# Active inverted magnetron vacuum gauge, KF25

## Who needs it and why
Builders and users of small high-vacuum systems want one gauge that clamps to a port, takes DC power and returns a voltage for the pressure. A separate controller full of high voltage costs them rack space and a special cable.

## What it is
An active inverted magnetron (cold cathode) gauge: sensing tube, magnet and electronics in one unit.

## Must mate with
- KF25 port to ISO 2861: flange Ø40, 15° back, recess Ø26.2. Keep 15 mm above the sealing face free for the clamp.
- Existing eight-core cable, 6 mm thick, with an 8P8C plug (IEC 60603-7).
- 24 V DC supply; controller input 0 to 10 V.

## Targets
- **Reading:** 10⁻⁷ to 10⁻³ mbar within ±50%; starts within a minute at 10⁻⁶ mbar.
- **Size:** Ø90 without the cable; 130 mm above the sealing face with it.
- **Mass:** 1 kg at most.
- **Overpressure:** holds 10 bar absolute.
- **Power:** 3 W at most, at 5 to 60 °C ambient.
- **Enclosure:** IP40.

## In use
- Works in any position and doesn't come loose under its own weight.
- The cable can be led off in any direction without disturbing the vacuum joint.
- The electronics come off the tube by hand, without tools, with a push of 40 N at most. The tube stays on the port.
- The tube's metal stays earthed until the high voltage has parted.
- Every electrode can be taken out for cleaning or replacement.
- A pressure trip can be set from outside.

## Business
- 3,000 a year.
- Factory cost at most €250, tooling included.

## Design

**What the brief comes down to**

Three loads matter. Overpressure of 10 bar absolute puts 9 bar across the wall. The head, about 0.6 kg or 6 N, hangs on the tube in any position. And the signal is tiny: I expect about 1 A per mbar (to be tested), so 0.1 µA at 10⁻⁷ mbar. At an anode voltage of 2.9 kV, a leakage path of 29 GΩ would pass as much.

**Splitting vacuum from electronics**

1. **Two halves.** A stainless tube holds everything in vacuum. A plastic head with magnet and circuits slides over it, so the tube can stay on its port.

2. **Side socket in a turning cap.** The stack is 115 mm high, which leaves 15 mm under the limit. A 6 mm cable leaving the top and bent at four diameters needs 24 mm, before counting the plug. So the socket faces sideways. Cap, chassis and boards turn together on the magnet housing, and no wire twists.

3. **Ferrite magnet.** A ring Ø63 × Ø34 × 38 surrounds the 28 mm cell. It weighs 410 g (84 cm³ × 4.9 g/cm³), and I estimate 0.09 T in the cell, to be tested. Samarium-cobalt would be smaller and lighter, but Ø90 and 1 kg don't ask for that, and it costs several times more.

**The cell, and getting it to start**

4. **Electrodes.** The anode is a Ø2 rod on the axis. Two drawn cups of 304, 0.46 thick and rim to rim, form the earthed cathode. A bowed circlip presses them against a step in the bore. Both rod and cups are 304, which hardly disturbs the field while soft; drawing makes the cups slightly magnetic, so the field is to be measured with them in.

5. **Strikers.** At low pressure a cold cell may wait long for its first electron. Two sharp-edged strips stand 0.25 mm from a disc on the anode, one at its rim and one over its face. At 2.9 kV that is 11.6 kV/mm. The disc also shades the glass from sputtered metal.

**Keeping leakage out of the signal**

6. **Guarded feedthrough.** A guard ring sits between two glass beads, with 4 mm of glass between it and the anode. Leakage from the anode meets the ring and returns to the supply without passing the amplifier. Ring and anode pin are 430 steel, which shrinks much as the glass does; the outer ring of 304 squeezes the glass.

7. **Removable seal.** Welding the feedthrough in would save an O-ring, but the anode could never come out for cleaning. Instead a threaded collar presses the ring onto a metal ledge. The 1.5 mm O-ring lies in a 1.15 mm recess, a 23% squeeze that doesn't depend on the user's hand.

8. **Collar.** Overpressure pushes with π/4 × 23² × 0.9 = 374 N. Over 5.5 mm of M26 × 1, taking half the thread as solid, that is 1.7 MPa. Glass-filled PBT bears that easily, but tightening adds to it. It doesn't gall in stainless as a steel collar could.

**Hand removal with earth last**

9. **Bayonet.** A socket-head clamp screw needs a tool. Two pins on the tube and a 45° turn don't. The pins rest in detents 1 mm deep, so the head turns only after a push.

10. **Three contacts about the axis.** Three earth springs bear on the tube's rim, one leaf on the guard ring, and a spring probe on the anode. They follow the parting tube for 2.8, 1.9 and 1.5 mm, so earth breaks last. One earth spring reaches earth only through the tube, and a transistor feeds the high-voltage module only while it does. Once the electronics are 2.8 mm off the tube, with the whole head or with the cap alone, the module loses its supply. That spring's spacer and screw need pads of their own on both boards; pads and transistor aren't in the model yet. Two resistors of 7.5 MΩ between module and probe hold the current to 2.9 kV / 15 MΩ = 0.19 mA, even into a short.

11. **Preload.** The earth springs give 4.5 N each; with leaf and probe the total is 15.3 N, over twice the head's weight. Pushed fully home by the cap, the springs move 1.8 mm further and give 7.4 N each. Their root then sees 7.4 × 26.9 / (15 × 0.38² / 6) = 550 MPa, against 965 MPa for hard 301 strip.

**A cap that turns but stays put**

12. **Snap and friction.** A bead in the cap catches by 0.5 mm under five catches on the housing. A foam pad on the magnet, squeezed from 3 to 2 mm, pushes the chassis up with 13 N and holds the aim. A screwed joint would have to be slackened to turn.

13. **Closed without vents.** At 2 W the head needs no openings for cooling: over the cap's 0.022 m², at some 10 W/m²K, that is a rise of 9 K. A flat behind the window closes on the socket, and a well guides a screwdriver to the trip's trimmer.

**Making 3,000 a year**

- **Body tube, feedthrough ring, guard ring:** turned. The tube's bores open from one end or the other, with relief behind the thread.
- **Cups:** deep drawn, with an inner corner radius of three thicknesses; holes pierced afterwards.
- **Disc, strikers, guard contact, Faraday shield:** laser cut, and bent or rolled where needed. The earth springs, at 9,000 a year, are stamped.
- **Housing, chassis, cap:** moulded in PC-ABS V0 with walls of mostly 2 mm and draft. At this volume moulds beat milled metal shells. The bayonet slots run through the housing's floor, so blades on the core form them without slides.
- **Collar:** moulded; two side jaws form the thread.
- **Anode rod and pin:** cut from straightened wire.
- **Boards:** FR4, etched, populated and varnished.
- **Glass:** beads cut from tube and fused in a graphite jig that centres the metal parts.
- **Labels, foam pad:** die cut.
- **Bought:** magnet, O-ring, circlip, pins, probe, socket, potted high-voltage module, series resistors, connectors, trimmer, inserts, spacers and screws.

**Putting it together**

1. Weld anode rod to pin. Fuse pin, beads, guard ring and feedthrough ring; weld on strikers and disc in a gap fixture.
2. Press the pins into the tube. Load cups and circlip from the flange end, O-ring and anode from above. Tighten the collar and leak test.
3. Seat the magnet in the housing, fill the gap round its sleeve with silicone, and stick on the pad.
4. Melt the inserts into the chassis and stake on the earth springs. Add the supply board with its contacts, socket, module and series resistors soldered on, then spacers, shield, signal board and screws.
5. Set the chassis on the pad, calibrate it held down on a test tube, snap on the cap.
6. Lock the head on the tube and apply the labels.

**Check against the brief**

- **KF25, 8P8C:** met, to the standards' sizes.
- **Clamp room 15 mm:** met; the housing starts 19 mm above the sealing face, or 17.6 mm while the head is pushed in.
- **Range, accuracy, starting:** to be tested, with field and strikers. Near 10⁻³ mbar the series resistors flatten the signal: if the cell's current follows its voltage, half as much pressure again adds only 6%. All other errors must stay below that there, or resistors and module must be resized.
- **Size:** met, Ø79 × 115; the cable leaves sideways.
- **Mass:** met, 0.81 kg.
- **10 bar absolute:** to be tested, because of the fused glass. The metal has ample margin: the tube's neck sees 0.9 × 12 / 2 = 5.4 MPa, and 304 yields at about 200. The collar's thread sees 1.7 MPa from the pressure; its tightening torque is to be set, allowing for creep at 60 °C.
- **24 V, 0 to 10 V input, 3 W:** meant for 2 W and a 2 to 10 V output; to be tested over 5 to 60 °C. The converter to the module's 12 V, the amplifier and the trip's circuit have still to be drawn. At 10⁻³ mbar the cell would ask for 1 mA × 2.9 kV = 2.9 W, and the module gives 1 W. The series resistors keep it within that: 2.9 kV × 0.19 mA = 0.56 W at most. The calibration runs up to 10⁻³ mbar, and so takes in the anode voltage's sag.
- **IP40:** to be tested; the gaps at bead, socket and trimmer are under 1 mm.
- **Any position:** 15.3 N against 6 N is ample, but it passes through the cap's bead, whose hold is to be tested.
- **Aiming the cable:** met, all round; the cap turns without a stop, while the detents hold the housing on the tube.
- **Hand removal, 40 N:** met, about 26 N at the stop, or 32 N where the head's weight adds to it.
- **Earth parts last:** met, 2.8 mm against 1.5.
- **Electrodes removable:** met; the Ø21.8 cups leave by the Ø22 bore, the anode with disc and strikers by the Ø19 throat.
- **Trip set from outside:** met at the trimmer; the trip's circuit is to be drawn and tested.
- **€250:** not costed; parts, assembly and tooling must be priced before release. Ferrite, moulded shells and drawn cups serve it.

**Weak spots, of which I accept only the O-ring's**

- The high voltage's shut-off is unproven. A finger can reach the probe once the tube has slid 60 mm out or the cap has lifted 28 mm; how fast the voltage falls before then is to be tested. A transistor that fails closed would leave it on, at up to 0.19 mA. So the user must still unplug the cable first, and leave it unplugged while the cap is off, as the boards may then still rest on the tube. No gauge may ship until tests show that the high voltage shuts off by itself as the electronics leave the tube, with the whole head or with the cap alone.
- The O-ring rules out hot baking.
- The glass-to-metal faces are the least proven joints, and every one needs a helium test.
- The cap's bead is a compromise between pulling off for repair and staying on; its pull-off force is to be tested, and must exceed the 26 + 13 = 39 N with which contacts and pad can push the cap off, also at 60 °C. If it falls short, the bead must catch by more than 0.5 mm.

design.py (build123d, millimetres) builds the pieces and their assembly, and ends with product, the parts list, where each made piece names the folder of its shop programs. Its other words: bodies: what moves as one, the first standing still; joins: how the copies of a body hold; joints: a tree, each at 0 in the pose drawn; after: joints that move first; holds_by: the pair that keeps a setting, or hand, or load; flexible: thin and springy; stops: copies that meet at the end of a range; followers: pushed along until they touch; order: each copy with the way it comes from, and how far; show: about six seconds of the product at work; stands: false if it is held, hung or bolted down; mounted: what a wall, door or bench holds; comes_out: pulls right out; tube: a soft hose that may be pinched shut; bends: pressed aside as the other moves; yearly: how many are made in a year; spec: the ratings, loads, sizes and flows of such a product; turn: leaves its place by turning; tolerances: datums, sizes and fits that matter, by piece.

FILE: design.py
"""Active inverted magnetron vacuum gauge with an NW25 flange."""
from math import cos, radians, sin, tan

from build123d import *


# Body tube; heights count from the flange face
FLANGE_D, FLANGE_RIM, FLANGE_BACK, RECESS_D, RECESS_DEPTH = 40, 3, 15, 26.2, 2.5  # ISO 2861 KF25
NECK_D, NECK_ROUND, EDGE_BREAK = 28, 0.8, 0.3
TUBE_D, TUBE_L = 29, 79
BAND_D, BAND_Z, BAND_TOP = 35, 20, 25.1  # carries the bayonet pins
INLET_D, INLET_L, CELL_D, THROAT_D = 24, 27, 22, 19
GROOVE_D, GROOVE_Z, GROOVE_W = 23, 30.7, 2  # DIN 472 22 x 1, wider than the free bow, so that its crown bears on the cup
CIRCLIP_D, CIRCLIP_T, CIRCLIP_BOW = 23.5, 1, 0.8  # drawn free; it gives half its bow and clamps the cups against their shoulder
LEDGE_Z, GLAND_D, GLAND_DEPTH, CORD = 68, 23, 1.15, 1.5  # squeezes the O-ring 23% to a metal stop
THREAD_D, THREAD_PITCH, THREAD_Z = 26, 1, 73  # M26 x 1
SEAT_D, RELIEF_D, RELIEF_W = 25, 26.2, 2
PIN_D, PIN_L, PIN_SUNK, PIN_Z = 2.5, 6, 3, 22.8  # ISO 2338
PIN_HOLE_D, PIN_HOLE_DEPTH, PIN_LEAD_D = 2.48, 3.6, 3  # blind, so that the vacuum wall stays whole

# Electrodes and feedthrough
CELL_Z, CELL_L, CUP_D, CUP_T, CUP_R = 32, 28, 21.8, 0.46, 1.4
INNER_HOLE_D, OUTER_HOLE_D, GAS_HOLE_D, GAS_HOLE_R, GAS_HOLES = 5, 6, 3.5, 6.5, 6
ANODE_D, ANODE_Z, ANODE_CHAMFER = 2, 35, 0.2  # ends flush with the tube's rim, out of reach of knocks
BUTT_Z = 64.5  # the magnetic sealing pin ends here, outside the cell
RING_D, RING_H, RING_BORE, SPIGOT_D, SPIGOT_H = 24.5, 6, 14.4, 18.9, 2
GUARD_D, GUARD_BORE = 11.6, 10  # 4 clear of the anode
LAND_D, LAND_T = 15.5, 1  # the guard ring's flange, on which its contact bears
BEAD_H = 5  # as fused
DISC_D, DISC_T, DISC_Z = 11, 0.76, 62
STRIKER_GAP, STRIKER_W, STRIKER_T, STRIKER_R, STRIKER_HEEL = 0.25, 3, 0.3, 0.3, 9
COLLAR_H, COLLAR_BORE, COLLAR_NOSE, LUG_W, LUG_R = 6.5, 20.5, 1, 2, 8
CELL_TOP = CELL_Z + CELL_L
RING_Z = LEDGE_Z - SPIGOT_H
BEAD_Z = RING_Z + RING_H - BEAD_H
CUP_H = CELL_L / 2
ANODE_L, SEAL_PIN_L, GUARD_L = BUTT_Z - ANODE_Z, TUBE_L - BUTT_Z, TUBE_L - BEAD_Z

# Magnet housing; heights count from its underside
WALL, ROOT_R, DRAFT, SHUT_OFF = 2, 0.8, 0.6, 3
HOUSING_Z, BOSS_D, BOSS_H, BOSS_ROUND = 19, 54, 7.5, 6
GRIP_D, GRIP_H, GRIP_DRAFT, RIBS, RIB_W, RIB_H = 66.8, 15.5, 1, 72, 1.6, 1.2
HOUSING_H, POCKET_D, UPPER_D = 49.1, 63.5, 70.2
CATCHES, CATCH_ARC, CATCH_D, CATCH_H, CATCH_ANGLE = 5, 16, 72.7, 1.5, 50  # the cap's bead runs under them
MOUTH_D, MOUTH_WALL, SLEEVE_H, SLEEVE_BORE, SLEEVE_D = 36.1, 2.4, 53, 29.3, 31.9
BAYONET_TURN, DETENT, NOTCH_W, SLOT_R = 45, 1, 3.1, (17.2, 21)  # the detent opens only to a push
MAGNET_D, MAGNET_BORE, MAGNET_H = 63, 34, 38  # 0.09 T in the cell
PAD_D, PAD_BORE, PAD_T = 46, 38, 3  # squeezed by a third, with 13 N
FLOOR_H = BOSS_H + WALL
PUSH = HOUSING_Z + BOSS_H - BAND_TOP

# End cap; heights count from its rim
CAP_Z, CAP_D, CAP_H, CAP_DRAFT, CAP_ROUND = 40, 79, 75, 2, 6.5
WINDOW_W, WINDOW_Z, WINDOW_TOP, WINDOW_ROUND, LATCH_W, LATCH_Z = 16, 49.5, 60, 1.5, 6.6, 46
PANEL_W, PANEL_TOP_W, PANEL_Y = 41.2, 28.2, 30
LABEL_D, LABEL_T, LABEL_RECESS = 51.5, 0.2, 0.25
WARNING_SIDE, WARNING_ROUND, WARNING_ANGLE = 14.4, 0.5, 22.2
TRIM_AT, TRIM_HOLE_D = (10.3, -3), 6
WELL_D, WELL_DEPTH = 8, 4.4
SNAP_D, SNAP_LEAD, SNAP_ROUND = 71.7, 5, 0.6  # rounded and 40 degrees to the draw, so that it strips off the core
FACET_Y = 34.65  # a flat behind the window closes it on the socket to IP40
KEY_ANGLES = range(-60, 241, 20)  # none at the window, so that the cap fits one way only
KEY_R, KEY_W, KEY_DRAFT = 34.7, 0.9, 0.5
KEY_SLOT, KEY_MOUTH = 1.3, 4  # flared slots find the ribs before the bead meets the catches

# Chassis and electronics
CHASSIS_Z, CHASSIS_D, CHASSIS_RIM_H, HUB_BORE, HUB_H = 68.5, 71.5, 8.5, 32.3, 4.5
POST_ANGLES, POST_R, POST_D = (105, 220, 320), 27.5, 8
INSERT_D, SEAT_L = 4, 7  # standard hole of an M3 heat-set insert, whose knurl melts into the wall
SCREW_D, SCREW_L, SCREW_HOLE_D, SPACER_H = 3, 6, 3.4, 17  # M3
SUPPLY_Z, SUPPLY_D, SIGNAL_D, BOARD_T = 85, 68, 63, 1.6
SOCKET_Y, SOCKET_SIZE = -34.2, (15.3, 17.7, 13.8)
PLUG_W, PLUG_H, PLUG_PITCH, PLUG_Z = 11.9, 6.85, 1.02, 4.9  # IEC 60603-7, 8P8C
SOCKET_PEGS = [(x, 7.62) for x in (-5.715, 5.715)]
SOCKET_PINS = [(1.27 * (n - 3.5), 13.97 + 2.54 * (n % 2)) for n in range(8)]
MODULE_AT, MODULE_SIZE = (-18.5, 2), (11.5, 24, 9)
RESISTORS_AT, RESISTOR_SIZE = [(-7, 4), (-7, 11.5)], (3.2, 6.3, 0.6)  # in series between module and probe: 0.19 mA at most
HEADER_AT, HEADER_PITCH, HEADER_ROWS, RECEPTACLE_H = (27.5, -2), 2.54, 5, 8.5
TRIMMER_H, ROTOR_D, ROTOR_H, TRIMMER_PINS = 4.8, 3.1, 2, [(0.89, -2.54), (3.43, 0), (0.89, 2.54)]
SHIELD_R, SHIELD_T, SHIELD_GAP, TAB_ANGLES = 32, 0.3, 30, (295, 35, 145, 245)
TAB_W, TAB_L, TAB_SLOT = 3, 2.8, (4, 1)
SPRING_W, SPRING_TIP_W, SPRING_T, SPRING_R, SPRING_HEEL, SPRING_CORNER = 15, 4, 0.38, 2, 3.5, 2
SPRING_SLOPE, SPRING_SKEW = 12, 26  # the leaf reaches across the tube's rim, for a long arm
SPRING_FREE = 6  # degrees of overbend: 4.5 N each and 2.8 of follow, so that earth makes first and breaks last
STUD_D, STUD_Y, STUD_HEAD, STUD_ROOM = 1.5, 5.25, (2.4, 0.9), 3.2  # heat stakes that aim and hold each earth spring
CONTACT_W, CONTACT_TIP_W, CONTACT_T, CONTACT_R, CONTACT_FLAT, TIP_ANGLE, TIP_L = 6, 2.5, 0.3, 0.6, 2, 25, 1.5
FINGER_R, FINGER_ANGLE, FINGER_SLOPE, FINGER_FREE = 29.5, 79, 16, 5.5  # the guard contact points at the axis
PROBE_D, PROBE_L, PROBE_FLANGE, PROBE_HOLE_D = 2.2, 11.5, (3, 0.5), 2.4  # anode contact
PLUNGER_D, PLUNGER_L, PLUNGER_STROKE, PLUNGER_IN = 1.5, 9, 5, 1.5  # 1.7 of stroke is left with the cap pushed home
SUPPLY_TOP = SUPPLY_Z + BOARD_T
SIGNAL_Z = SUPPLY_TOP + SPACER_H
SIGNAL_TOP = SIGNAL_Z + BOARD_T
POST_TOP = SUPPLY_Z - SPRING_T
SHIELD_H = SPACER_H + BOARD_T
STUD_HOLE_D, FINGER_SLOT = STUD_D + 0.15, (CONTACT_W + 0.6, TAB_SLOT[1])

UP = (Align.CENTER, Align.CENTER, Align.MIN)
DOWN = (Align.CENTER, Align.CENTER, Align.MAX)


def lean(length, angle=DRAFT):
    return length * tan(radians(angle))


def cap_r(z):
    return CAP_D / 2 - lean(z, CAP_DRAFT)


def ramp(drop, angle, radius):
    """The end of a leaf that slopes down by drop to a spoon tip: bend, straight, bend, straight."""
    return -angle, (drop - 2 * radius * (1 - cos(radians(angle)))) / sin(radians(angle)), angle + TIP_ANGLE, TIP_L


def striker_path(leg_r, tip_z):
    """A foot on the feedthrough ring, and a leg whose inner face stands leg_r from the anode's axis."""
    bend = STRIKER_R + STRIKER_T
    return STRIKER_HEEL - leg_r - bend, -90, RING_Z - tip_z - bend


# Bent strips: the middle line runs from start, and its path lists straights and bend angles in turn
STRIKER = dict(width=STRIKER_W, t=STRIKER_T, r=STRIKER_R, start=(0, -STRIKER_T / 2))
AXIAL_STRIKER = dict(STRIKER, path=striker_path(DISC_D / 2 - 2 * STRIKER_T, DISC_Z + DISC_T + STRIKER_GAP))
RADIAL_STRIKER = dict(STRIKER, path=striker_path(DISC_D / 2 + STRIKER_GAP, DISC_Z))
EARTH_SPRING = dict(width=SPRING_W, t=SPRING_T, r=SPRING_R, start=(-SPRING_HEEL, SPRING_T / 2),
                    path=(SPRING_HEEL + POST_D / 2, *ramp(POST_TOP - TUBE_L, SPRING_SLOPE, SPRING_R + SPRING_T / 2)))
CONTACT_MID = CONTACT_R + CONTACT_T / 2
GUARD_CONTACT = dict(width=CONTACT_W, t=CONTACT_T, r=CONTACT_R, start=(TAB_SLOT[1] / 2 - CONTACT_MID, TAB_L), heading=-90,
                     path=(TAB_L - CONTACT_R, 90, CONTACT_FLAT, *ramp(SUPPLY_Z - CONTACT_T - TUBE_L, FINGER_SLOPE, CONTACT_MID)))


def strip(path, width, t, r, start, heading=0):
    with BuildPart() as leaf:
        with BuildSketch(Plane.XZ):
            with BuildLine():
                run = PolarLine(start, path[0], heading)
                for angle, length in zip(path[1::2], path[2::2]):
                    run = JernArc(run @ 1, run % 1, r + t / 2, angle)
                    run = PolarLine(run @ 1, length, direction=run % 1)
            trace(line_width=t)
        extrude(amount=width / 2, both=True)
    return leaf.part


def tapered_leaf(leaf, root, tip_w):
    """A strip that narrows from x = root to its tip, which evens out its stress."""
    with BuildPart() as body:
        add(strip(**leaf))
        box, side = body.part.bounding_box(), leaf["width"] / 2
        with BuildSketch():
            Polygon((root, side), (box.max.X, tip_w / 2), (box.max.X + 1, tip_w / 2), (box.max.X + 1, side + 1), (root, side + 1),
                    align=None)
            mirror(about=Plane.XZ)
        extrude(amount=box.size.Z, both=True, mode=Mode.SUBTRACT)
    return body.part


def turned(*points, rounds=(), arc=360):
    """A section of (radius, height) points revolved about z; rounds lists (corner, radius)."""
    with BuildPart() as body:
        with BuildSketch(Plane.XZ) as section:
            Polygon(*points, align=None)
            for corner, radius in rounds:
                fillet(section.vertices().sort_by_distance(corner)[0], radius)
        revolve(axis=Axis.Z, revolution_arc=arc)
    return body.part


def blade(points, depth, angle):
    """An outline that hangs from z = 0 and narrows downward by its draft."""
    with BuildPart() as body:
        with BuildSketch():
            Polygon(*points, align=None)
        extrude(amount=depth, taper=angle)
        mirror(about=Plane.XY, mode=Mode.REPLACE)
    return body.part


def spoke(inner, outer, width):
    return (inner, -width / 2), (outer, -width / 2), (outer, width / 2), (inner, width / 2)


def ring(outer, bore, height):
    with BuildPart() as body:
        with BuildSketch():
            Circle(outer / 2)
            Circle(bore / 2, mode=Mode.SUBTRACT)
        extrude(amount=height)
    return body.part


# ---------------------------------------------------------------- tube
FLANGE_ROOT = FLANGE_RIM + lean((FLANGE_D - NECK_D) / 2, FLANGE_BACK)
CELL_MOUTH = INLET_L + lean((INLET_D - CELL_D) / 2, 60)


def make_body_tube():
    with BuildPart() as tube:
        add(turned((0, 0), (FLANGE_D / 2, 0), (FLANGE_D / 2, FLANGE_RIM), (NECK_D / 2, FLANGE_ROOT), (NECK_D / 2, BAND_Z),
                   (BAND_D / 2, BAND_Z), (BAND_D / 2, BAND_TOP), (TUBE_D / 2, BAND_TOP), (TUBE_D / 2, TUBE_L), (0, TUBE_L),
                   rounds=[((NECK_D / 2, FLANGE_ROOT), NECK_ROUND)]))
        levels = tube.edges().filter_by(GeomType.CIRCLE).group_by(Axis.Z)
        band = tube.edges().filter_by(GeomType.CIRCLE).group_by(SortBy.RADIUS)[-2]
        chamfer(levels[0] + levels[-1] + band, EDGE_BREAK)
        Cylinder(RECESS_D / 2, RECESS_DEPTH, align=UP, mode=Mode.SUBTRACT)
        add(turned((0, 0), (INLET_D / 2, 0), (INLET_D / 2, INLET_L), (CELL_D / 2, CELL_MOUTH), (CELL_D / 2, CELL_TOP),
                   (0, CELL_TOP)), mode=Mode.SUBTRACT)
        for d, low, high in ((GROOVE_D, GROOVE_Z, GROOVE_Z + GROOVE_W), (THROAT_D, CELL_TOP, LEDGE_Z),
                             (GLAND_D, LEDGE_Z - GLAND_DEPTH, LEDGE_Z), (SEAT_D, LEDGE_Z, THREAD_Z),
                             (RELIEF_D, THREAD_Z - RELIEF_W, THREAD_Z), (THREAD_D, THREAD_Z, TUBE_L)):
            with Locations((0, 0, low)):
                Cylinder(d / 2, high - low, align=UP, mode=Mode.SUBTRACT)
        with PolarLocations(BAND_D / 2, 2), Locations(Pos(Z=PIN_Z) * Rot(Y=90)):
            CounterSinkHole(PIN_HOLE_D / 2, PIN_LEAD_D / 2, PIN_HOLE_DEPTH, 90)
    return tube.part


def rod(d, length, bevel):
    with BuildPart() as body:
        Cylinder(d / 2, length, align=UP)
        chamfer(body.edges().filter_by(GeomType.CIRCLE), bevel)
    return body.part


def make_bayonet_pin():
    return rod(PIN_D, PIN_L, PIN_D / 10)


def make_anode_rod():
    return rod(ANODE_D, ANODE_L, ANODE_CHAMFER)


def make_anode_pin():
    return rod(ANODE_D, SEAL_PIN_L, ANODE_CHAMFER)


def cup_form(inset=0, height=CUP_H):
    corner = (CUP_D / 2 - inset, inset)
    return turned((0, inset), corner, (corner[0], height), (0, height), rounds=[(corner, CUP_R + CUP_T - inset)])


def make_inner_cup():
    with BuildPart() as cup:
        add(cup_form())
        add(cup_form(CUP_T), mode=Mode.SUBTRACT)
        Hole(INNER_HOLE_D / 2)
    return cup.part


def make_outer_cup():
    with BuildPart() as cup:
        add(make_inner_cup())
        Hole(OUTER_HOLE_D / 2)
        with PolarLocations(GAS_HOLE_R, GAS_HOLES):
            Hole(GAS_HOLE_D / 2)
    return cup.part


def make_circlip():
    with BuildPart() as clip:
        with BuildSketch():
            Circle(CIRCLIP_D / 2)
            with Locations((0.4, 0)):
                Circle(9.4, mode=Mode.SUBTRACT)
            with PolarLocations(9.3, 2, -30, 120):
                Circle(2)
                Circle(1, mode=Mode.SUBTRACT)
            with Locations((GROOVE_D / 2, 0)):
                Rectangle(9, 6, mode=Mode.SUBTRACT)
        extrude(amount=2 * CIRCLIP_T + CIRCLIP_BOW, both=True)
        bend = (GROOVE_D / 2) ** 2 / (2 * CIRCLIP_BOW)
        with BuildSketch(Plane.XZ), Locations((0, CIRCLIP_BOW - bend)):
            Circle(bend + CIRCLIP_T)
            Circle(bend, mode=Mode.SUBTRACT)
        extrude(amount=GROOVE_D, both=True, mode=Mode.INTERSECT)
    return clip.part


def make_o_ring():
    with BuildPart() as seal:
        Torus((THROAT_D + CORD) / 2, CORD / 2)
    return seal.part


def make_feedthrough_ring():
    with BuildPart() as body:
        Cylinder(SPIGOT_D / 2, SPIGOT_H, align=UP)
        with Locations((0, 0, SPIGOT_H)):
            Cylinder(RING_D / 2, RING_H - SPIGOT_H, align=UP)
        levels = body.edges().filter_by(GeomType.CIRCLE).group_by(Axis.Z)
        chamfer(levels[0] + levels[-1], EDGE_BREAK)
        Hole(RING_BORE / 2)
    return body.part


def make_guard_ring():
    with BuildPart() as guard:
        Cylinder(GUARD_D / 2, GUARD_L, align=UP)
        with Locations((0, 0, GUARD_L)):
            Cylinder(LAND_D / 2, LAND_T, align=DOWN)
        chamfer(guard.edges().sort_by(Axis.Z)[-1], EDGE_BREAK / 2)
        Hole(GUARD_BORE / 2)
    return guard.part


OUTER_BEAD = (RING_BORE, GUARD_D, BEAD_H)
INNER_BEAD = (GUARD_BORE, ANODE_D, BEAD_H)


def make_outer_bead():
    return ring(*OUTER_BEAD)


def make_inner_bead():
    return ring(*INNER_BEAD)


def make_shield_disc():
    return ring(DISC_D, ANODE_D, DISC_T)


def make_axial_striker():
    return strip(**AXIAL_STRIKER)


def make_radial_striker():
    return strip(**RADIAL_STRIKER)


def collar_room():
    """The collar's bore, with two lugs for the spanner."""
    with BuildPart() as room:
        Cone(COLLAR_BORE / 2 - lean(COLLAR_H), COLLAR_BORE / 2, COLLAR_H, align=UP)
        with PolarLocations(0, 2):
            add(blade(spoke(LUG_R, THREAD_D / 2, LUG_W), COLLAR_H, DRAFT), rotation=(180, 0, 0), mode=Mode.SUBTRACT)
    return room.part


def make_threaded_collar():
    with BuildPart() as collar:
        add(turned((0, 0), (RING_D / 2 - EDGE_BREAK, 0), (THREAD_D / 2, COLLAR_NOSE), (THREAD_D / 2, COLLAR_H), (0, COLLAR_H)))
        add(collar_room(), mode=Mode.SUBTRACT)
    return collar.part


# ---------------------------------------------------------------- magnet housing
def bayonet_slot():
    """The room for one pin: entry notch, lead-in, track, detent and end wall."""
    pin, (inner, outer), top = PIN_Z - HOUSING_Z, SLOT_R, FLOOR_H + 1
    track, reach = pin - PIN_D / 2 + DETENT, 1.3 * outer
    side = PIN_D / 2 + 0.12 + lean(top - pin, SHUT_OFF)
    entry = Rot(Z=-BAYONET_TURN)
    with BuildPart() as slot:
        with Locations((0, 0, top)):
            add(blade([(0, side), (0, 0), (reach, -lean(reach, BAYONET_TURN)), (reach, side)], top - track, SHUT_OFF))
            add(entry * blade(spoke(inner / 2, reach, NOTCH_W + 2 * lean(top, SHUT_OFF)), top + 1, SHUT_OFF))
        with Locations(entry * Pos(outer, NOTCH_W / 2, track) * Rot(X=45)):
            Box(outer, 1.6, 1.6)
        with Locations(Pos(outer, 0, pin + 0.05) * Rot(Y=90)):
            Cylinder(PIN_D / 2 + 0.05, outer)
        add(turned((inner, -0.5), (outer, -0.5), (outer + lean(top, SHUT_OFF), top - 0.5), (inner - lean(top, SHUT_OFF), top - 0.5)),
            rotation=(0, 0, 90), mode=Mode.INTERSECT)
    return slot.part


def grip_rib():
    """One round-nosed rib, standing out from the wall toward +y."""
    with BuildPart() as rib:
        with BuildSketch(Plane.XZ):
            with BuildLine():
                nose = CenterArc((0, RIB_W / 2), RIB_W / 2, -90, 90 - DRAFT)
                Polyline(nose @ 1, (RIB_W / 2 + lean(GRIP_H), GRIP_H + 1), (0, GRIP_H + 1), (0, 0))
            make_face()
        revolve(axis=Axis.Z, revolution_arc=180)
        extrude(rib.faces().filter_by(Axis.Y), amount=RIB_W / 2)
    return rib.part


def make_magnet_housing():
    grip, step, hook = GRIP_D / 2, BOSS_H + GRIP_H, HOUSING_H - CATCH_H
    rim = UPPER_D / 2 + lean(HOUSING_H - step)
    mouth, mouth_top = MOUTH_D / 2, MOUTH_D / 2 - lean(BOSS_H, SHUT_OFF)
    boss, trough = (BOSS_D / 2 - lean(BOSS_H, 2), 0), (BOSS_D / 2 - WALL - lean(BOSS_H, 2), WALL)
    outside = [(mouth, 0), boss, (BOSS_D / 2, BOSS_H), (grip, BOSS_H), (grip + lean(GRIP_H, GRIP_DRAFT), step), (UPPER_D / 2, step),
               (rim, HOUSING_H)]
    inside = [(rim - WALL, HOUSING_H), (UPPER_D / 2 - WALL, step + WALL), (POCKET_D / 2 + lean(GRIP_H, GRIP_DRAFT), step),
              (POCKET_D / 2, FLOOR_H), (BOSS_D / 2 - WALL, FLOOR_H), trough,
              (mouth + MOUTH_WALL, WALL), (mouth_top + MOUTH_WALL, FLOOR_H)]
    sleeve = [(SLEEVE_D / 2 + lean(SLEEVE_H - FLOOR_H), FLOOR_H), (SLEEVE_D / 2, SLEEVE_H), (SLEEVE_BORE / 2, SLEEVE_H),
              (SLEEVE_BORE / 2 + lean(SLEEVE_H - BOSS_H), BOSS_H), (mouth_top, BOSS_H)]
    roots = [(corner, ROOT_R) for corner in (outside[2], inside[3], inside[6], sleeve[0])]
    catch = turned((UPPER_D / 2, hook - lean((CATCH_D - UPPER_D) / 2, CATCH_ANGLE)), (CATCH_D / 2, hook), (CATCH_D / 2, HOUSING_H),
                   (UPPER_D / 2, HOUSING_H), arc=CATCH_ARC)
    rib, slot = grip_rib(), bayonet_slot()
    with BuildPart() as housing:
        add(turned(*outside, *inside, *sleeve, rounds=[(boss, BOSS_ROUND), (trough, BOSS_ROUND - WALL - 0.6), *roots]))
        with PolarLocations(grip + RIB_H - RIB_W / 2, RIBS, 180 / RIBS), Locations(Pos(Z=BOSS_H + 0.05) * Rot(0, GRIP_DRAFT, -90)):
            add(rib)
        with PolarLocations(0, CATCHES):
            add(catch)
        with PolarLocations(0, 2):
            add(slot, mode=Mode.SUBTRACT)
    return housing.part


def make_ring_magnet():
    with BuildPart() as magnet:
        add(ring(MAGNET_D, MAGNET_BORE, MAGNET_H))
        chamfer(magnet.edges().filter_by(GeomType.CIRCLE), ROOT_R)
    return magnet.part


def make_friction_pad():
    return ring(PAD_D, PAD_BORE, PAD_T)


# ---------------------------------------------------------------- cap and labels
def cap_form(inset=0):
    corner = (cap_r(CAP_H) - inset, CAP_H)
    return turned((0, 0), (CAP_D / 2 - inset, 0), corner, (0, CAP_H), rounds=[(corner, CAP_ROUND)])


def cap_room():
    """The cap's inside, less the snap bead, the ribs that key and seat the chassis, the socket's flat and the screwdriver's well."""
    roof, rim = CAP_H - WALL, HOUSING_Z + HOUSING_H - CATCH_H - CAP_Z
    crest, root = rim - lean((CATCH_D - SNAP_D) / 2, CATCH_ANGLE), rim + lean(cap_r(rim) - WALL - CATCH_D / 2, CATCH_ANGLE)
    corner, key_l = (cap_r(roof) - WALL, roof), CAP_Z + CAP_H - CHASSIS_Z - WALL
    bead, spread = [(SNAP_D / 2, crest), (cap_r(root) - WALL, root)], lean(key_l, KEY_DRAFT)
    with BuildPart() as room:
        add(turned((0, 0), (CAP_D / 2 - WALL, 0), (cap_r(crest - SNAP_LEAD) - WALL, crest - SNAP_LEAD), (SNAP_D / 2, crest - 0.5),
                   *bead, corner, (0, roof), rounds=[(corner, CAP_ROUND - WALL), *((edge, SNAP_ROUND) for edge in bead)]))
        with Locations([Rot(Z=a) * Pos(Z=CAP_H) for a in KEY_ANGLES]):
            add(blade(spoke(KEY_R - spread, CAP_D / 2, KEY_W + 2 * spread), key_l, KEY_DRAFT), mode=Mode.SUBTRACT)
        with Locations(Rot(Z=-90) * Pos(Z=CAP_H)):
            add(blade(spoke(FACET_Y, CAP_D / 2, PANEL_TOP_W), CAP_Z + CAP_H - SUPPLY_Z, DRAFT), mode=Mode.SUBTRACT)
        with Locations((*TRIM_AT, CAP_H)):
            Cone(WELL_D / 2, WELL_D / 2 + lean(WELL_DEPTH, SHUT_OFF), WELL_DEPTH, align=DOWN, mode=Mode.SUBTRACT)
    return room.part


def panel_prism():
    with BuildPart() as prism:
        with BuildSketch(Plane.XZ.offset(PANEL_Y)):
            Polygon((-PANEL_W / 2, LATCH_Z), (PANEL_W / 2, LATCH_Z), (PANEL_TOP_W / 2, WINDOW_TOP), (-PANEL_TOP_W / 2, WINDOW_TOP),
                    align=None)
        extrude(amount=CAP_D / 2)
        draft(prism.faces().filter_by(Axis.Y, reverse=True), Plane.XZ.offset(PANEL_Y), -SHUT_OFF)
    return prism.part


def cap_window():
    """The socket's window with its latch notch, in a shallow panel for the warning labels."""
    with BuildPart() as window:
        add(panel_prism())
        add(cap_form(LABEL_RECESS), mode=Mode.SUBTRACT)
        with BuildSketch(Plane.XZ.offset(PANEL_Y)) as opening:
            with Locations((0, WINDOW_Z)):
                RectangleRounded(WINDOW_W, WINDOW_TOP - WINDOW_Z, WINDOW_ROUND, align=(Align.CENTER, Align.MIN))
                Rectangle(LATCH_W, WINDOW_Z - LATCH_Z, align=(Align.CENTER, Align.MAX))
            fillet(opening.vertices().filter_by(lambda v: abs(v.X) < WINDOW_W / 4), 0.5)
        extrude(amount=CAP_D / 2 - PANEL_Y)
    return window.part


def trim_hole():
    with BuildPart() as hole:
        with Locations((*TRIM_AT, CAP_H)):
            Cone(TRIM_HOLE_D / 2 - lean(WELL_DEPTH, SHUT_OFF), TRIM_HOLE_D / 2, WELL_DEPTH, align=DOWN)
        with Locations((0, 0, CAP_H)):
            Cylinder(LABEL_D / 2 + 0.25, LABEL_RECESS, align=DOWN)
    return hole.part


def make_end_cap():
    with BuildPart() as cap:
        add(cap_form())
        add(cap_room(), mode=Mode.SUBTRACT)
        add(cap_window(), mode=Mode.SUBTRACT)
        add(trim_hole(), mode=Mode.SUBTRACT)
    return cap.part


def make_data_label():
    with BuildPart() as label:
        Cylinder(LABEL_D / 2, LABEL_T, align=UP)
        with Locations(TRIM_AT):
            Hole(TRIM_HOLE_D / 2)
    return label.part


WARNING_R = cap_r(LATCH_Z) - LABEL_RECESS


def make_warning_label():
    with BuildPart() as label:
        with BuildSketch(Plane.XZ) as face:
            Triangle(a=WARNING_SIDE, b=WARNING_SIDE, c=WARNING_SIDE, align=(Align.CENTER, Align.MIN))
            fillet(face.vertices(), WARNING_ROUND)
        extrude(amount=WALL, both=True)
        with BuildSketch(Pos(0, WARNING_R, -1)):
            Circle(WARNING_R + LABEL_T)
            Circle(WARNING_R, mode=Mode.SUBTRACT)
        extrude(amount=WARNING_SIDE, mode=Mode.INTERSECT)
    return label.part


# ---------------------------------------------------------------- chassis and electronics
POSTS = [Rot(Z=a) * Pos(POST_R) for a in POST_ANGLES]
TABS = [Rot(Z=a) * Pos(SHIELD_R + SHIELD_T / 2) for a in TAB_ANGLES]
FINGER = Rot(Z=FINGER_ANGLE) * Pos(FINGER_R) * Rot(Z=180)
SPRINGS = [post * Rot(Z=180 - SPRING_SKEW) for post in POSTS]
STUDS = [(0, -STUD_Y), (0, STUD_Y)]


def make_chassis(head=STUD_HEAD):
    hub, rim, slant, post_h = HUB_BORE / 2, CHASSIS_D / 2, lean(CHASSIS_RIM_H), POST_TOP - CHASSIS_Z
    root = (POST_D / 2 + lean(post_h), WALL)
    post = turned((0, 0), (root[0] + 1, WALL), root, (POST_D / 2, post_h), (0, post_h), rounds=[(root, ROOT_R)])
    with BuildPart() as chassis:
        add(turned((hub, 0), (rim, 0), (rim - slant, CHASSIS_RIM_H), (rim - WALL + slant, CHASSIS_RIM_H), (rim - WALL, WALL),
                   (hub + WALL, WALL), (hub + WALL - lean(HUB_H), HUB_H), (hub + lean(HUB_H), HUB_H),
                   rounds=[((rim - WALL, WALL), ROOT_R), ((hub + WALL, WALL), ROOT_R)]))
        with BuildSketch(*[Rot(Z=a) * Plane.YZ.offset(rim).location for a in KEY_ANGLES]):
            Polygon((-KEY_SLOT / 2, WALL), (KEY_SLOT / 2, WALL), (KEY_MOUTH / 2, CHASSIS_RIM_H), (-KEY_MOUTH / 2, CHASSIS_RIM_H),
                    align=None)
        extrude(amount=1.5 * WALL, both=True, mode=Mode.SUBTRACT)
        with Locations(SPRINGS):
            ear = STUD_Y + WALL / 2 + lean(post_h)
            add(blade(spoke(-ear, ear, WALL + lean(post_h)), post_h, DRAFT), rotation=(180, 0, 90))
            with Locations((0, 0, post_h + SPRING_T)), Locations(STUDS):
                Cylinder(STUD_D / 2, SPRING_T, align=DOWN)
                Cylinder(head[0] / 2, head[1], align=UP)
        with Locations(POSTS):
            add(post)
            with Locations((0, 0, post_h)):
                Cone((INSERT_D - lean(SEAT_L)) / 2, (INSERT_D + lean(SEAT_L)) / 2, SEAT_L, align=DOWN, mode=Mode.SUBTRACT)
            with Locations((0, 0, WALL)):
                Cone(SCREW_D / 2, SCREW_D / 2 + lean(post_h), post_h - WALL, align=UP, mode=Mode.SUBTRACT)
    return chassis.part


def header_grid():
    return GridLocations(HEADER_PITCH, HEADER_PITCH, 2, HEADER_ROWS)


def bare_board(d):
    with BuildPart() as board:
        Cylinder(d / 2, BOARD_T, align=UP)
        with Locations(POSTS):
            Hole(SCREW_HOLE_D / 2)
        with Locations(HEADER_AT), header_grid():
            Hole(0.5)
    return board.part


def make_supply_board():
    with BuildPart() as board:
        add(bare_board(SUPPLY_D))
        Hole(PROBE_HOLE_D / 2)
        with Locations(SPRINGS), Locations(STUDS):
            Hole(STUD_ROOM / 2)
        with Locations((0, SOCKET_Y)):
            Box(*SOCKET_SIZE[:2], BOARD_T, align=(Align.CENTER, Align.MIN, Align.MIN))
            with Locations(SOCKET_PEGS):
                Hole(1.6)
            with Locations(SOCKET_PINS):
                Hole(0.38)
        with BuildSketch():
            with Locations(TABS):
                SlotOverall(*TAB_SLOT, rotation=90)
            with Locations(FINGER):
                SlotOverall(*FINGER_SLOT, rotation=90)
        extrude(amount=BOARD_T, mode=Mode.SUBTRACT)
    return board.part


def make_signal_board():
    with BuildPart() as board:
        add(bare_board(SIGNAL_D))
        with Locations(TRIM_AT), Locations(TRIMMER_PINS):
            Hole(0.4)
    return board.part


def make_earth_spring():
    with BuildPart() as spring:
        add(tapered_leaf(EARTH_SPRING, POST_D / 2, SPRING_TIP_W))
        fillet(spring.edges().filter_by(Axis.Z).group_by(Axis.X)[0], SPRING_CORNER)
        Hole(SCREW_HOLE_D / 2)
        with Locations(STUDS):
            Hole(STUD_HOLE_D / 2)
    return spring.part


def make_guard_contact():
    return tapered_leaf(GUARD_CONTACT, TAB_SLOT[1] / 2 + CONTACT_FLAT, CONTACT_TIP_W)


def make_anode_probe():
    with BuildPart() as barrel:
        Cylinder(PROBE_D / 2, PROBE_L, align=UP)
        Cylinder(PROBE_FLANGE[0] / 2, PROBE_FLANGE[1], align=DOWN)
        Hole(PLUNGER_D / 2 + 0.025, PLUNGER_L)
    return barrel.part


def make_probe_plunger():
    return rod(PLUNGER_D, PLUNGER_L, 0.1)


def make_faraday_shield():
    with BuildPart() as shield:
        with BuildSketch(Plane.XZ.rotated((0, 0, SHIELD_GAP / 2 - 90))), Locations((SHIELD_R, 0)):
            Rectangle(SHIELD_T, SHIELD_H, align=Align.MIN)
        revolve(axis=Axis.Z, revolution_arc=360 - SHIELD_GAP)
        with BuildSketch():
            with Locations(TABS):
                Rectangle(WALL, TAB_W)
            Circle(SHIELD_R + SHIELD_T, mode=Mode.INTERSECT)
            Circle(SHIELD_R, mode=Mode.SUBTRACT)
        extrude(amount=-TAB_L)
    return shield.part


def make_socket():
    width, depth, height = SOCKET_SIZE
    with BuildPart() as socket:
        Box(width, depth, height, align=(Align.CENTER, Align.MIN, Align.MIN))
        with BuildSketch(Plane.XZ), Locations((0, PLUG_Z)):
            Rectangle(PLUG_W, PLUG_H, align=(Align.CENTER, Align.MIN))
            Rectangle(6.2, 1.6, align=(Align.CENTER, Align.MAX))
            Rectangle(4.1, 3.6, align=(Align.CENTER, Align.MAX))
        extrude(amount=-14, mode=Mode.SUBTRACT)
        with Locations((0, 1.5, PLUG_Z)):  # the latch's shoulders catch behind the front wall
            Box(6.2, 12.5, 3.6, align=(Align.CENTER, Align.MIN, Align.MAX), mode=Mode.SUBTRACT)
        with Locations((0, 9, PLUG_Z + PLUG_H - 1.5)), GridLocations(PLUG_PITCH, 0, 8, 1):
            Box(0.45, 12, 0.35, rotation=(-18, 0, 0))
        with Locations(SOCKET_PEGS):
            Cylinder(1.55, 3, align=DOWN)
        with Locations(SOCKET_PINS):
            Cylinder(0.25, 3, align=DOWN)
    return socket.part


def make_hv_module():
    with BuildPart() as module:
        Box(*MODULE_SIZE, align=UP)
        fillet(module.edges().filter_by(Axis.Z), 1)
    return module.part


def make_series_resistor():
    with BuildPart() as chip:
        Box(*RESISTOR_SIZE, align=UP)
    return chip.part


def make_header():
    with BuildPart() as header:
        Box(2 * HEADER_PITCH, HEADER_ROWS * HEADER_PITCH, SPACER_H - RECEPTACLE_H - 0.5, align=UP)
        with Locations((0, 0, -3)), header_grid():
            Box(0.64, 0.64, SPACER_H, align=UP)
    return header.part


def make_receptacle():
    with BuildPart() as receptacle:
        Box(2 * HEADER_PITCH, HEADER_ROWS * HEADER_PITCH, RECEPTACLE_H, align=DOWN)
        with header_grid():
            Box(0.64, 0.4, 3, align=UP)
            with Locations((0, 0, -1.5)):
                Box(0.64, 0.64, RECEPTACLE_H, align=DOWN, mode=Mode.SUBTRACT)
    return receptacle.part


def make_trimmer():
    with BuildPart() as trimmer:
        with Locations((TRIMMER_PINS[0][0], 0)):
            Box(9.5, 9.5, TRIMMER_H, align=UP)
        with Locations((0, 0, TRIMMER_H)):
            Hole(ROTOR_D / 2 + 0.025, ROTOR_H)
        with Locations(TRIMMER_PINS):
            Cylinder(0.25, 3, align=DOWN)
    return trimmer.part


def make_trimmer_rotor():
    with BuildPart() as rotor:
        Cylinder(ROTOR_D / 2, ROTOR_H, align=DOWN)
        Box(ROTOR_D + 1, 0.7, 0.8, align=DOWN, mode=Mode.SUBTRACT)
    return rotor.part


def make_insert():
    with BuildPart() as insert:
        Cylinder(INSERT_D / 2, SCREW_L, align=DOWN)
        Hole(SCREW_D / 2)
    return insert.part


def make_spacer():
    with BuildPart() as spacer:
        with BuildSketch():
            RegularPolygon(5.5 / 2, 6, major_radius=False)
        extrude(amount=SPACER_H)
        Cylinder(SCREW_D / 2, SCREW_L, align=DOWN)
        with Locations((0, 0, SPACER_H)):
            Hole(SCREW_D / 2, SCREW_L + 1)
    return spacer.part


def make_screw():
    with BuildPart() as screw:
        Cylinder(2.8, 2.4, align=UP)
        fillet(screw.edges().sort_by(Axis.Z)[-1], 1.3)
        Cylinder(SCREW_D / 2, SCREW_L, align=DOWN)
        with Locations((0, 0, 2.4)), PolarLocations(0, 2, 0, 180):
            Box(3, 0.6, 1.4, align=DOWN, mode=Mode.SUBTRACT)
    return screw.part

if __name__ == "__main__":
    pin, insert, spring, spacer, screw = make_bayonet_pin(), make_insert(), make_earth_spring(), make_spacer(), make_screw()
    resistor = make_series_resistor()
    warning = Pos(0, -WARNING_R, CAP_Z + LATCH_Z) * Rot(X=-CAP_DRAFT) * make_warning_label()
    assembly = Compound(children=[
        Location() * make_body_tube(),  # Body tube-1
        *[Rot(Z=a) * Location((BAND_D / 2 - PIN_SUNK, 0, PIN_Z), (0, 90, 0)) * pin for a in (0, 180)],  # Bayonet pin
        Location((0, 0, CELL_TOP), (180, 0, 0)) * make_inner_cup(),  # Inner cathode cup-1
        Location((0, 0, CELL_Z)) * make_outer_cup(),  # Outer cathode cup-1
        Location((0, 0, GROOVE_Z)) * make_circlip(),  # Circlip-1
        Location((0, 0, LEDGE_Z - GLAND_DEPTH / 2)) * make_o_ring(),  # O-ring-1
        Location((0, 0, RING_Z)) * make_feedthrough_ring(),  # Feedthrough ring-1
        Location((0, 0, BEAD_Z)) * make_outer_bead(),  # Outer glass bead-1
        Location((0, 0, BEAD_Z)) * make_guard_ring(),  # Guard ring-1
        Location((0, 0, BEAD_Z)) * make_inner_bead(),  # Inner glass bead-1
        Location((0, 0, ANODE_Z)) * make_anode_rod(),  # Anode rod-1
        Location((0, 0, BUTT_Z)) * make_anode_pin(),  # Anode pin-1
        Location((0, 0, DISC_Z)) * make_shield_disc(),  # Shield disc-1
        Location((-STRIKER_HEEL, 0, RING_Z)) * make_axial_striker(),  # Axial striker-1
        Location((STRIKER_HEEL, 0, RING_Z), 180) * make_radial_striker(),  # Radial striker-1
        Location((0, 0, RING_Z + RING_H)) * make_threaded_collar(),  # Threaded collar-1
        Location((0, 0, HOUSING_Z)) * make_magnet_housing(),  # Magnet housing-1
        Location((0, 0, HOUSING_Z + FLOOR_H)) * make_ring_magnet(),  # Ring magnet-1
        Location((0, 0, HOUSING_Z + FLOOR_H + MAGNET_H)) * make_friction_pad(),  # Friction pad-1
        Location((0, 0, CHASSIS_Z)) * make_chassis(),  # Chassis-1
        *[Pos(Z=POST_TOP) * post * insert for post in POSTS],  # Insert
        *[Pos(Z=POST_TOP) * place * spring for place in SPRINGS],  # Earth spring
        Location((0, 0, SUPPLY_Z)) * make_supply_board(),  # Supply board-1
        Location((0, 0, SUPPLY_Z)) * FINGER * make_guard_contact(),  # Guard contact-1
        Location((0, 0, SUPPLY_Z)) * make_anode_probe(),  # Anode probe-1
        Location((0, 0, TUBE_L)) * make_probe_plunger(),  # Probe plunger-1
        Location((0, SOCKET_Y, SUPPLY_TOP)) * make_socket(),  # Socket-1
        Location((*MODULE_AT, SUPPLY_TOP)) * make_hv_module(),  # HV module-1
        *[Pos(*at, SUPPLY_TOP) * resistor for at in RESISTORS_AT],  # Series resistor
        Location((*HEADER_AT, SUPPLY_TOP)) * make_header(),  # Header-1
        Location((0, 0, SUPPLY_TOP)) * make_faraday_shield(),  # Faraday shield-1
        *[Pos(Z=SUPPLY_TOP) * post * spacer for post in POSTS],  # Spacer
        Location((0, 0, SIGNAL_Z)) * make_signal_board(),  # Signal board-1
        Location((*HEADER_AT, SIGNAL_Z)) * make_receptacle(),  # Receptacle-1
        Location((*TRIM_AT, SIGNAL_TOP)) * make_trimmer(),  # Trimmer-1
        Location((*TRIM_AT, SIGNAL_TOP + TRIMMER_H)) * make_trimmer_rotor(),  # Trimmer rotor-1
        *[Pos(Z=SIGNAL_TOP) * post * screw for post in POSTS],  # Screw
        Location((0, 0, CAP_Z)) * make_end_cap(),  # End cap-1
        Location((0, 0, CAP_Z + CAP_H - LABEL_RECESS)) * make_data_label(),  # Data label-1
        *[Rot(Z=a) * warning for a in (-WARNING_ANGLE, WARNING_ANGLE)],  # Warning label
    ])


def made(folder, material, finish, **more):
    return dict(folder=folder, material=material, finish=finish, **more)


def thread(male, d, pitch, low, high):
    return {"male": male, "d": d, "pitch": pitch, "from": [0, 0, low], "to": [0, 0, high]}


def each_post(name):
    return [f"{name}-{n + 1}" for n in range(len(POSTS))]


def put(way, travel, *copies, **more):
    return {"put": list(copies), "from": way, "travel": travel, **more}


ABOVE, BELOW, FRONT = [0, 0, 1], [0, 0, -1], [0, -1, 0]
STEEL = ("stainless steel 304", "stainless steel")
SEAL_STEEL = ("stainless steel 430", "stainless steel")  # shrinks as the glass does, which the ring of 304 squeezes onto it
PROBE = f"spring contact probe, gold plated, flanged barrel 2.2 x 12, flat tip, stroke {PLUNGER_STROKE}, 1 N at {PLUNGER_IN}"
TRIMMER = "cermet trimmer 10k 0.5 W, 9.5 square, single turn"
IN_VACUUM = ["Body tube-1", "Inner cathode cup-1", "Outer cathode cup-1", "Circlip-1", "O-ring-1", "Feedthrough ring-1",
             "Outer glass bead-1", "Guard ring-1", "Inner glass bead-1", "Anode pin-1", "Anode rod-1", "Shield disc-1",
             "Axial striker-1", "Radial striker-1"]

product = {
    "name": "Active inverted magnetron vacuum gauge, NW25",
    "yearly": 3000,
    "pieces": {
        "Body tube": made("body_tube", *STEEL, threads=[thread(False, THREAD_D, THREAD_PITCH, THREAD_Z, TUBE_L)]),
        "Inner cathode cup": made("inner_cup", *STEEL),
        "Outer cathode cup": made("outer_cup", *STEEL),
        "Feedthrough ring": made("feedthrough_ring", *STEEL),
        "Guard ring": made("guard_ring", *SEAL_STEEL),
        "Anode pin": made("anode_pin", *SEAL_STEEL),
        "Anode rod": made("anode_rod", *STEEL),
        "Shield disc": made("shield_disc", *STEEL),
        "Axial striker": made("axial_striker", *STEEL),
        "Radial striker": made("radial_striker", *STEEL),
        "Outer glass bead": made("outer_bead", "soda-lime glass", "clear"),
        "Inner glass bead": made("inner_bead", "soda-lime glass", "clear"),
        "Threaded collar": made("threaded_collar", "PBT-GF30 V0", "white plastic",
                                threads=[thread(True, THREAD_D, THREAD_PITCH, COLLAR_NOSE, COLLAR_H)]),
        "Magnet housing": made("magnet_housing", "PC-ABS V0", "#74777b plastic"),
        "Chassis": made("chassis", "PC-ABS V0", "#74777b plastic", set=True),
        "End cap": made("end_cap", "PC-ABS V0", "#e83a24 plastic"),
        "Friction pad": made("friction_pad", "foam", "black foam"),  # soft polyurethane, 25 kPa as squeezed
        "Data label": made("data_label", "PET", "white plastic"),
        "Warning label": made("warning_label", "PET", "#f7d631 plastic"),
        "Earth spring": made("earth_spring", "stainless spring steel 301", "stainless steel", flexible=True),
        "Guard contact": made("guard_contact", "phosphor bronze", "gold", flexible=True),
        "Faraday shield": made("faraday_shield", "brass C260", "tin"),
        "Supply board": made("supply_board", "FR4", "black"),
        "Signal board": made("signal_board", "FR4", "green"),
        "Bayonet pin": {"bought": "ISO2338 2.5x6", "material": "stainless steel 304", "finish": "stainless steel"},
        "Circlip": {"bought": "bowed internal circlip 22 x 1, free height 1.8, stainless", "material": "stainless spring steel 301",
                    "finish": "stainless steel", "flexible": True},
        "O-ring": {"bought": "ORING 19x1.5", "material": "rubber FKM"},
        "Ring magnet": {"bought": "ferrite ring magnet 63 x 34 x 38, Y30, ground, magnetised axially", "material": "ferrite magnet",
                        "finish": "dark grey", "grams": 410},
        "Socket": {"bought": "RJ45 modular jack 8P8C, right angle, latch down", "finish": "#141414 plastic", "grams": 4},
        "HV module": {"bought": "potted high-voltage module 12 V to 5 kV 1 W, floating output, control pin 0 to 5 V, rise 3 ms",
                      "finish": "black plastic", "grams": 7},
        "Series resistor": {"bought": "high-voltage chip resistor 7.5M 1%, size 2512, 2 kV, 0.5 W",
                            "finish": "black plastic", "grams": 0.05},
        "Anode probe": {"bought": PROBE, "material": "brass C360", "finish": "gold", "grams": 0.3},
        "Probe plunger": {"bought": PROBE, "material": "brass C360", "finish": "gold", "grams": 0.1},
        "Header": {"bought": "stacking pin header 2 x 5, pitch 2.54", "finish": "black plastic", "grams": 1.5},
        "Receptacle": {"bought": "socket strip 2 x 5, pitch 2.54", "finish": "black plastic", "grams": 1},
        "Trimmer": {"bought": TRIMMER, "finish": "blue plastic", "grams": 1},
        "Trimmer rotor": {"bought": TRIMMER, "finish": "white plastic", "grams": 0.1},
        "Insert": {"bought": "INSERT M3x6"},
        "Spacer": {"bought": f"hexagon spacer M3 x {SPACER_H}, male-female", "material": "brass C360", "finish": "nickel", "grams": 4,
                   "threads": [thread(True, SCREW_D, 0.5, -SCREW_L, 0), thread(False, SCREW_D, 0.5, SPACER_H - SCREW_L, SPACER_H)]},
        "Screw": {"bought": "ISO7045 M3x6"},
    },
    "bodies": {
        "tube": [*IN_VACUUM, "Threaded collar-1", "Bayonet pin-1", "Bayonet pin-2"],
        "housing": ["Magnet housing-1", "Ring magnet-1", "Friction pad-1"],
        "cap": ["End cap-1", "Chassis-1", "Supply board-1", "Signal board-1", "Guard contact-1", "Anode probe-1", "Socket-1",
                "HV module-1", "Header-1", "Receptacle-1", "Trimmer-1", "Faraday shield-1", "Data label-1", "Warning label-1",
                "Warning label-2", "Series resistor-1", "Series resistor-2",
                *each_post("Insert"), *each_post("Earth spring"), *each_post("Spacer"), *each_post("Screw")],
        "rotor": ["Trimmer rotor-1"],
        "plunger": ["Probe plunger-1"],
    },
    "joins": [
        *[[f"Bayonet pin-{n}", "Body tube-1", "press"] for n in (1, 2)],  # by a hollow punch that bottoms on the band
        ["Circlip-1", "Body tube-1", "clamp"],  # sprung into its groove, crown toward the cups
        ["Anode rod-1", "Anode pin-1", "weld"],  # laser butt weld, in a vee
        # compression seal: the glass is fused to the metal at 930 C, in a graphite jig that centres the parts and sets their heights
        ["Outer glass bead-1", "Feedthrough ring-1", "weld"], ["Outer glass bead-1", "Guard ring-1", "weld"],
        ["Inner glass bead-1", "Guard ring-1", "weld"], ["Inner glass bead-1", "Anode pin-1", "weld"],
        # laser spot welds, made in a gap fixture
        ["Axial striker-1", "Feedthrough ring-1", "weld"], ["Radial striker-1", "Feedthrough ring-1", "weld"],
        ["Shield disc-1", "Anode rod-1", "weld"],
        # the magnet seats dry on the floor, and elastic silicone fills the 0.6 to 1 between it and the sleeve; the pad is self-adhesive
        ["Ring magnet-1", "Magnet housing-1", "glue"], ["Friction pad-1", "Ring magnet-1", "glue"],
        # one of the springs is earthed only through the tube, and so switches the high voltage
        *[["Chassis-1", leaf, "stake"] for leaf in each_post("Earth spring")],
        # a jig aims the guard contact while it is soldered; the shield follows once the spacers are tight
        *[[f"{name}-1", "Supply board-1", "solder"]
          for name in ("Guard contact", "Anode probe", "Socket", "HV module", "Header", "Faraday shield")],
        *[[f"Series resistor-{n}", "Supply board-1", "solder"] for n in (1, 2)],
        ["Receptacle-1", "Signal board-1", "solder"], ["Trimmer-1", "Signal board-1", "solder"],
        *[[insert, "Chassis-1", "press"] for insert in each_post("Insert")],  # melted in, and held by a knurl that isn't drawn
        ["End cap-1", "Magnet housing-1", "snap"],  # pressed on, and drawn straight off for repair; it still turns
        *[[label, "End cap-1", "glue"] for label in ("Data label-1", "Warning label-1", "Warning label-2")],
    ],
    "joints": [
        # the head turns only while it is pushed in, and slides off only at the end of the turn
        {"name": "bayonet", "type": "turn-slide", "on": "tube", "moves": "housing", "at": [0, 0, PIN_Z], "axis": ABOVE,
         "range": {"slide": [-PUSH, 80], "turn": [0, BAYONET_TURN]}, "after": {"bayonet.slide": -PUSH, "bayonet.turn": BAYONET_TURN},
         "comes_out": True, "holds_by": ["Bayonet pin-1", "Magnet housing-1"]},
        {"name": "aim", "type": "hinge", "on": "housing", "moves": "cap", "at": [0, 0, CHASSIS_Z], "axis": ABOVE,
         "holds_by": ["Friction pad-1", "Chassis-1"]},
        {"name": "trip", "type": "hinge", "on": "cap", "moves": "rotor", "at": [*TRIM_AT, SIGNAL_TOP + TRIMMER_H], "axis": ABOVE,
         "range": [-155, 155], "holds_by": ["Trimmer-1", "Trimmer rotor-1"]},
        {"name": "probe", "type": "slide", "on": "cap", "moves": "plunger", "at": [0, 0, SUPPLY_Z], "axis": ABOVE,
         "range": [-PLUNGER_IN, PLUNGER_STROKE - PLUNGER_IN]},
    ],
    "followers": [{"joint": "probe", "between": ["Probe plunger-1", "Anode pin-1"], "toward": -1}],  # by the probe's own spring
    "stops": [{"joint": "bayonet.slide", "at": -PUSH, "between": ["Magnet housing-1", "Body tube-1"]}],
    "bends": [*[[leaf, "Body tube-1"] for leaf in each_post("Earth spring")], ["Guard contact-1", "Guard ring-1"]],
    "order": [
        {"group": "stem", "steps": [{"put": ["Anode pin-1"]}, put(BELOW, 10, "Anode rod-1")]},
        {"group": "anode", "steps": [
            {"put": ["Feedthrough ring-1"]}, put(ABOVE, 10, "Outer glass bead-1"), put(ABOVE, 10, "Guard ring-1"),
            put(ABOVE, 20, "Inner glass bead-1"), put(BELOW, 20, "@stem"),
            put(BELOW, 35, "Axial striker-1", "Radial striker-1"), put(BELOW, 35, "Shield disc-1")]},
        {"group": "tube", "steps": [
            {"put": ["Body tube-1"]}, put([1, 0, 0], 10, "Bayonet pin-1"), put([-1, 0, 0], 10, "Bayonet pin-2"),
            put(BELOW, 65, "Inner cathode cup-1"), put(BELOW, 50, "Outer cathode cup-1"), put(BELOW, 35, "Circlip-1"),
            put(ABOVE, 20, "O-ring-1"), put(ABOVE, 50, "@anode"), put(ABOVE, 30, "Threaded collar-1")]},
        {"group": "supply", "steps": [
            {"put": ["Supply board-1"]}, put(ABOVE, 10, "HV module-1", "Socket-1", "Header-1", "Series resistor-1", "Series resistor-2"),
            put(BELOW, 15, "Anode probe-1", "Probe plunger-1"), put(BELOW, 10, "Guard contact-1")]},
        {"group": "signal", "steps": [
            {"put": ["Signal board-1"]}, put(BELOW, 10, "Receptacle-1"), put(ABOVE, 10, "Trimmer-1", "Trimmer rotor-1")]},
        {"group": "electronics", "steps": [
            {"put": ["Chassis-1"]}, put(ABOVE, 10, *each_post("Insert")), put(ABOVE, 10, *each_post("Earth spring")),
            put(ABOVE, 15, "@supply"), put(ABOVE, 30, *each_post("Spacer")), put(ABOVE, 25, "Faraday shield-1"),
            put(ABOVE, 20, "@signal"), put(ABOVE, 15, *each_post("Screw"))]},
        {"put": ["Magnet housing-1"]}, put(ABOVE, 50, "Ring magnet-1"), put(ABOVE, 15, "Friction pad-1"),
        put(ABOVE, 15, "@electronics"), put(ABOVE, 75, "End cap-1"),
        # the tube goes in past its place by PUSH, turns there, and springs back into the detents
        put(BELOW, 85, "@tube", turn={"at": [0, 0, PIN_Z], "axis": BELOW, "angle": BAYONET_TURN}),
        put(ABOVE, 5, "Data label-1"), put(FRONT, 10, "Warning label-1", "Warning label-2"),
    ],
    "show": [
        {"move": {"aim": 60, "trip": 140}, "seconds": 0.8}, {"move": {"aim": 0, "trip": 0}, "seconds": 0.7},
        {"move": {"bayonet.slide": -PUSH}, "seconds": 0.3}, {"move": {"bayonet.turn": BAYONET_TURN}, "seconds": 0.6},
        {"move": {"bayonet.slide": 80}, "seconds": 1.4}, {"move": {"bayonet.slide": -PUSH}, "seconds": 1.3},
        {"move": {"bayonet.turn": 0}, "seconds": 0.6}, {"move": {"bayonet.slide": 0}, "seconds": 0.3},
    ],
    "tolerances": {  # the sealing faces, and those that set the bayonet's push and the preloads
        "Body tube": {"datums": [[(GLAND_D + SEAT_D) / 4, 0, LEDGE_Z], [THROAT_D / 2, 0, DISC_Z]], "features": [
            {"at": [(THROAT_D + GLAND_D) / 4, 0, LEDGE_Z - GLAND_DEPTH], "place": 0.025, "ra": 0.8},
            {"at": [(RECESS_D + FLANGE_D) / 4, 0, 0], "place": 0.2, "ra": 0.8},
            {"at": [0, (TUBE_D + BAND_D) / 4, BAND_TOP], "place": 0.05},
            {"at": [(CELL_D + GROOVE_D) / 4, 0, GROOVE_Z], "place": 0.05},
            {"at": [(CELL_D + THROAT_D) / 4, 0, CELL_TOP], "place": 0.05},
            {"at": [(THREAD_D + TUBE_D) / 4, 0, TUBE_L], "place": 0.05}]},
        "Feedthrough ring": {"features": [{"at": [(SPIGOT_D + RING_D) / 4, 0, SPIGOT_H], "place": 0.1, "ra": 0.8}]},
        **{cup: {"datums": [[0, GAS_HOLE_R + 2, 0]], "features": [{"at": [(CUP_D - CUP_T) / 2, 0, CUP_H], "place": 0.1}]}
           for cup in ("Inner cathode cup", "Outer cathode cup")},
    },
    "stands": False,
    "mounted": ["Body tube-1"],
    "spec": {
        "size": [80, 80, 115], "grams": 810, "volts": 24, "watts": 2, "ip": 40,
        "range_c": [5, 60], "ambient": 60, "celsius": [0, 70], "bake_c": 70,
        "mates": [["Body tube-1", "KF25 flange", [0, 0, 0], BELOW]],
        "vacuum": IN_VACUUM,
        "mbar": 1e-8, "bar": 10, "loads": [{"in": "Body tube-1", "bar": 10}],  # 10 absolute is 9 across the wall
    },
}
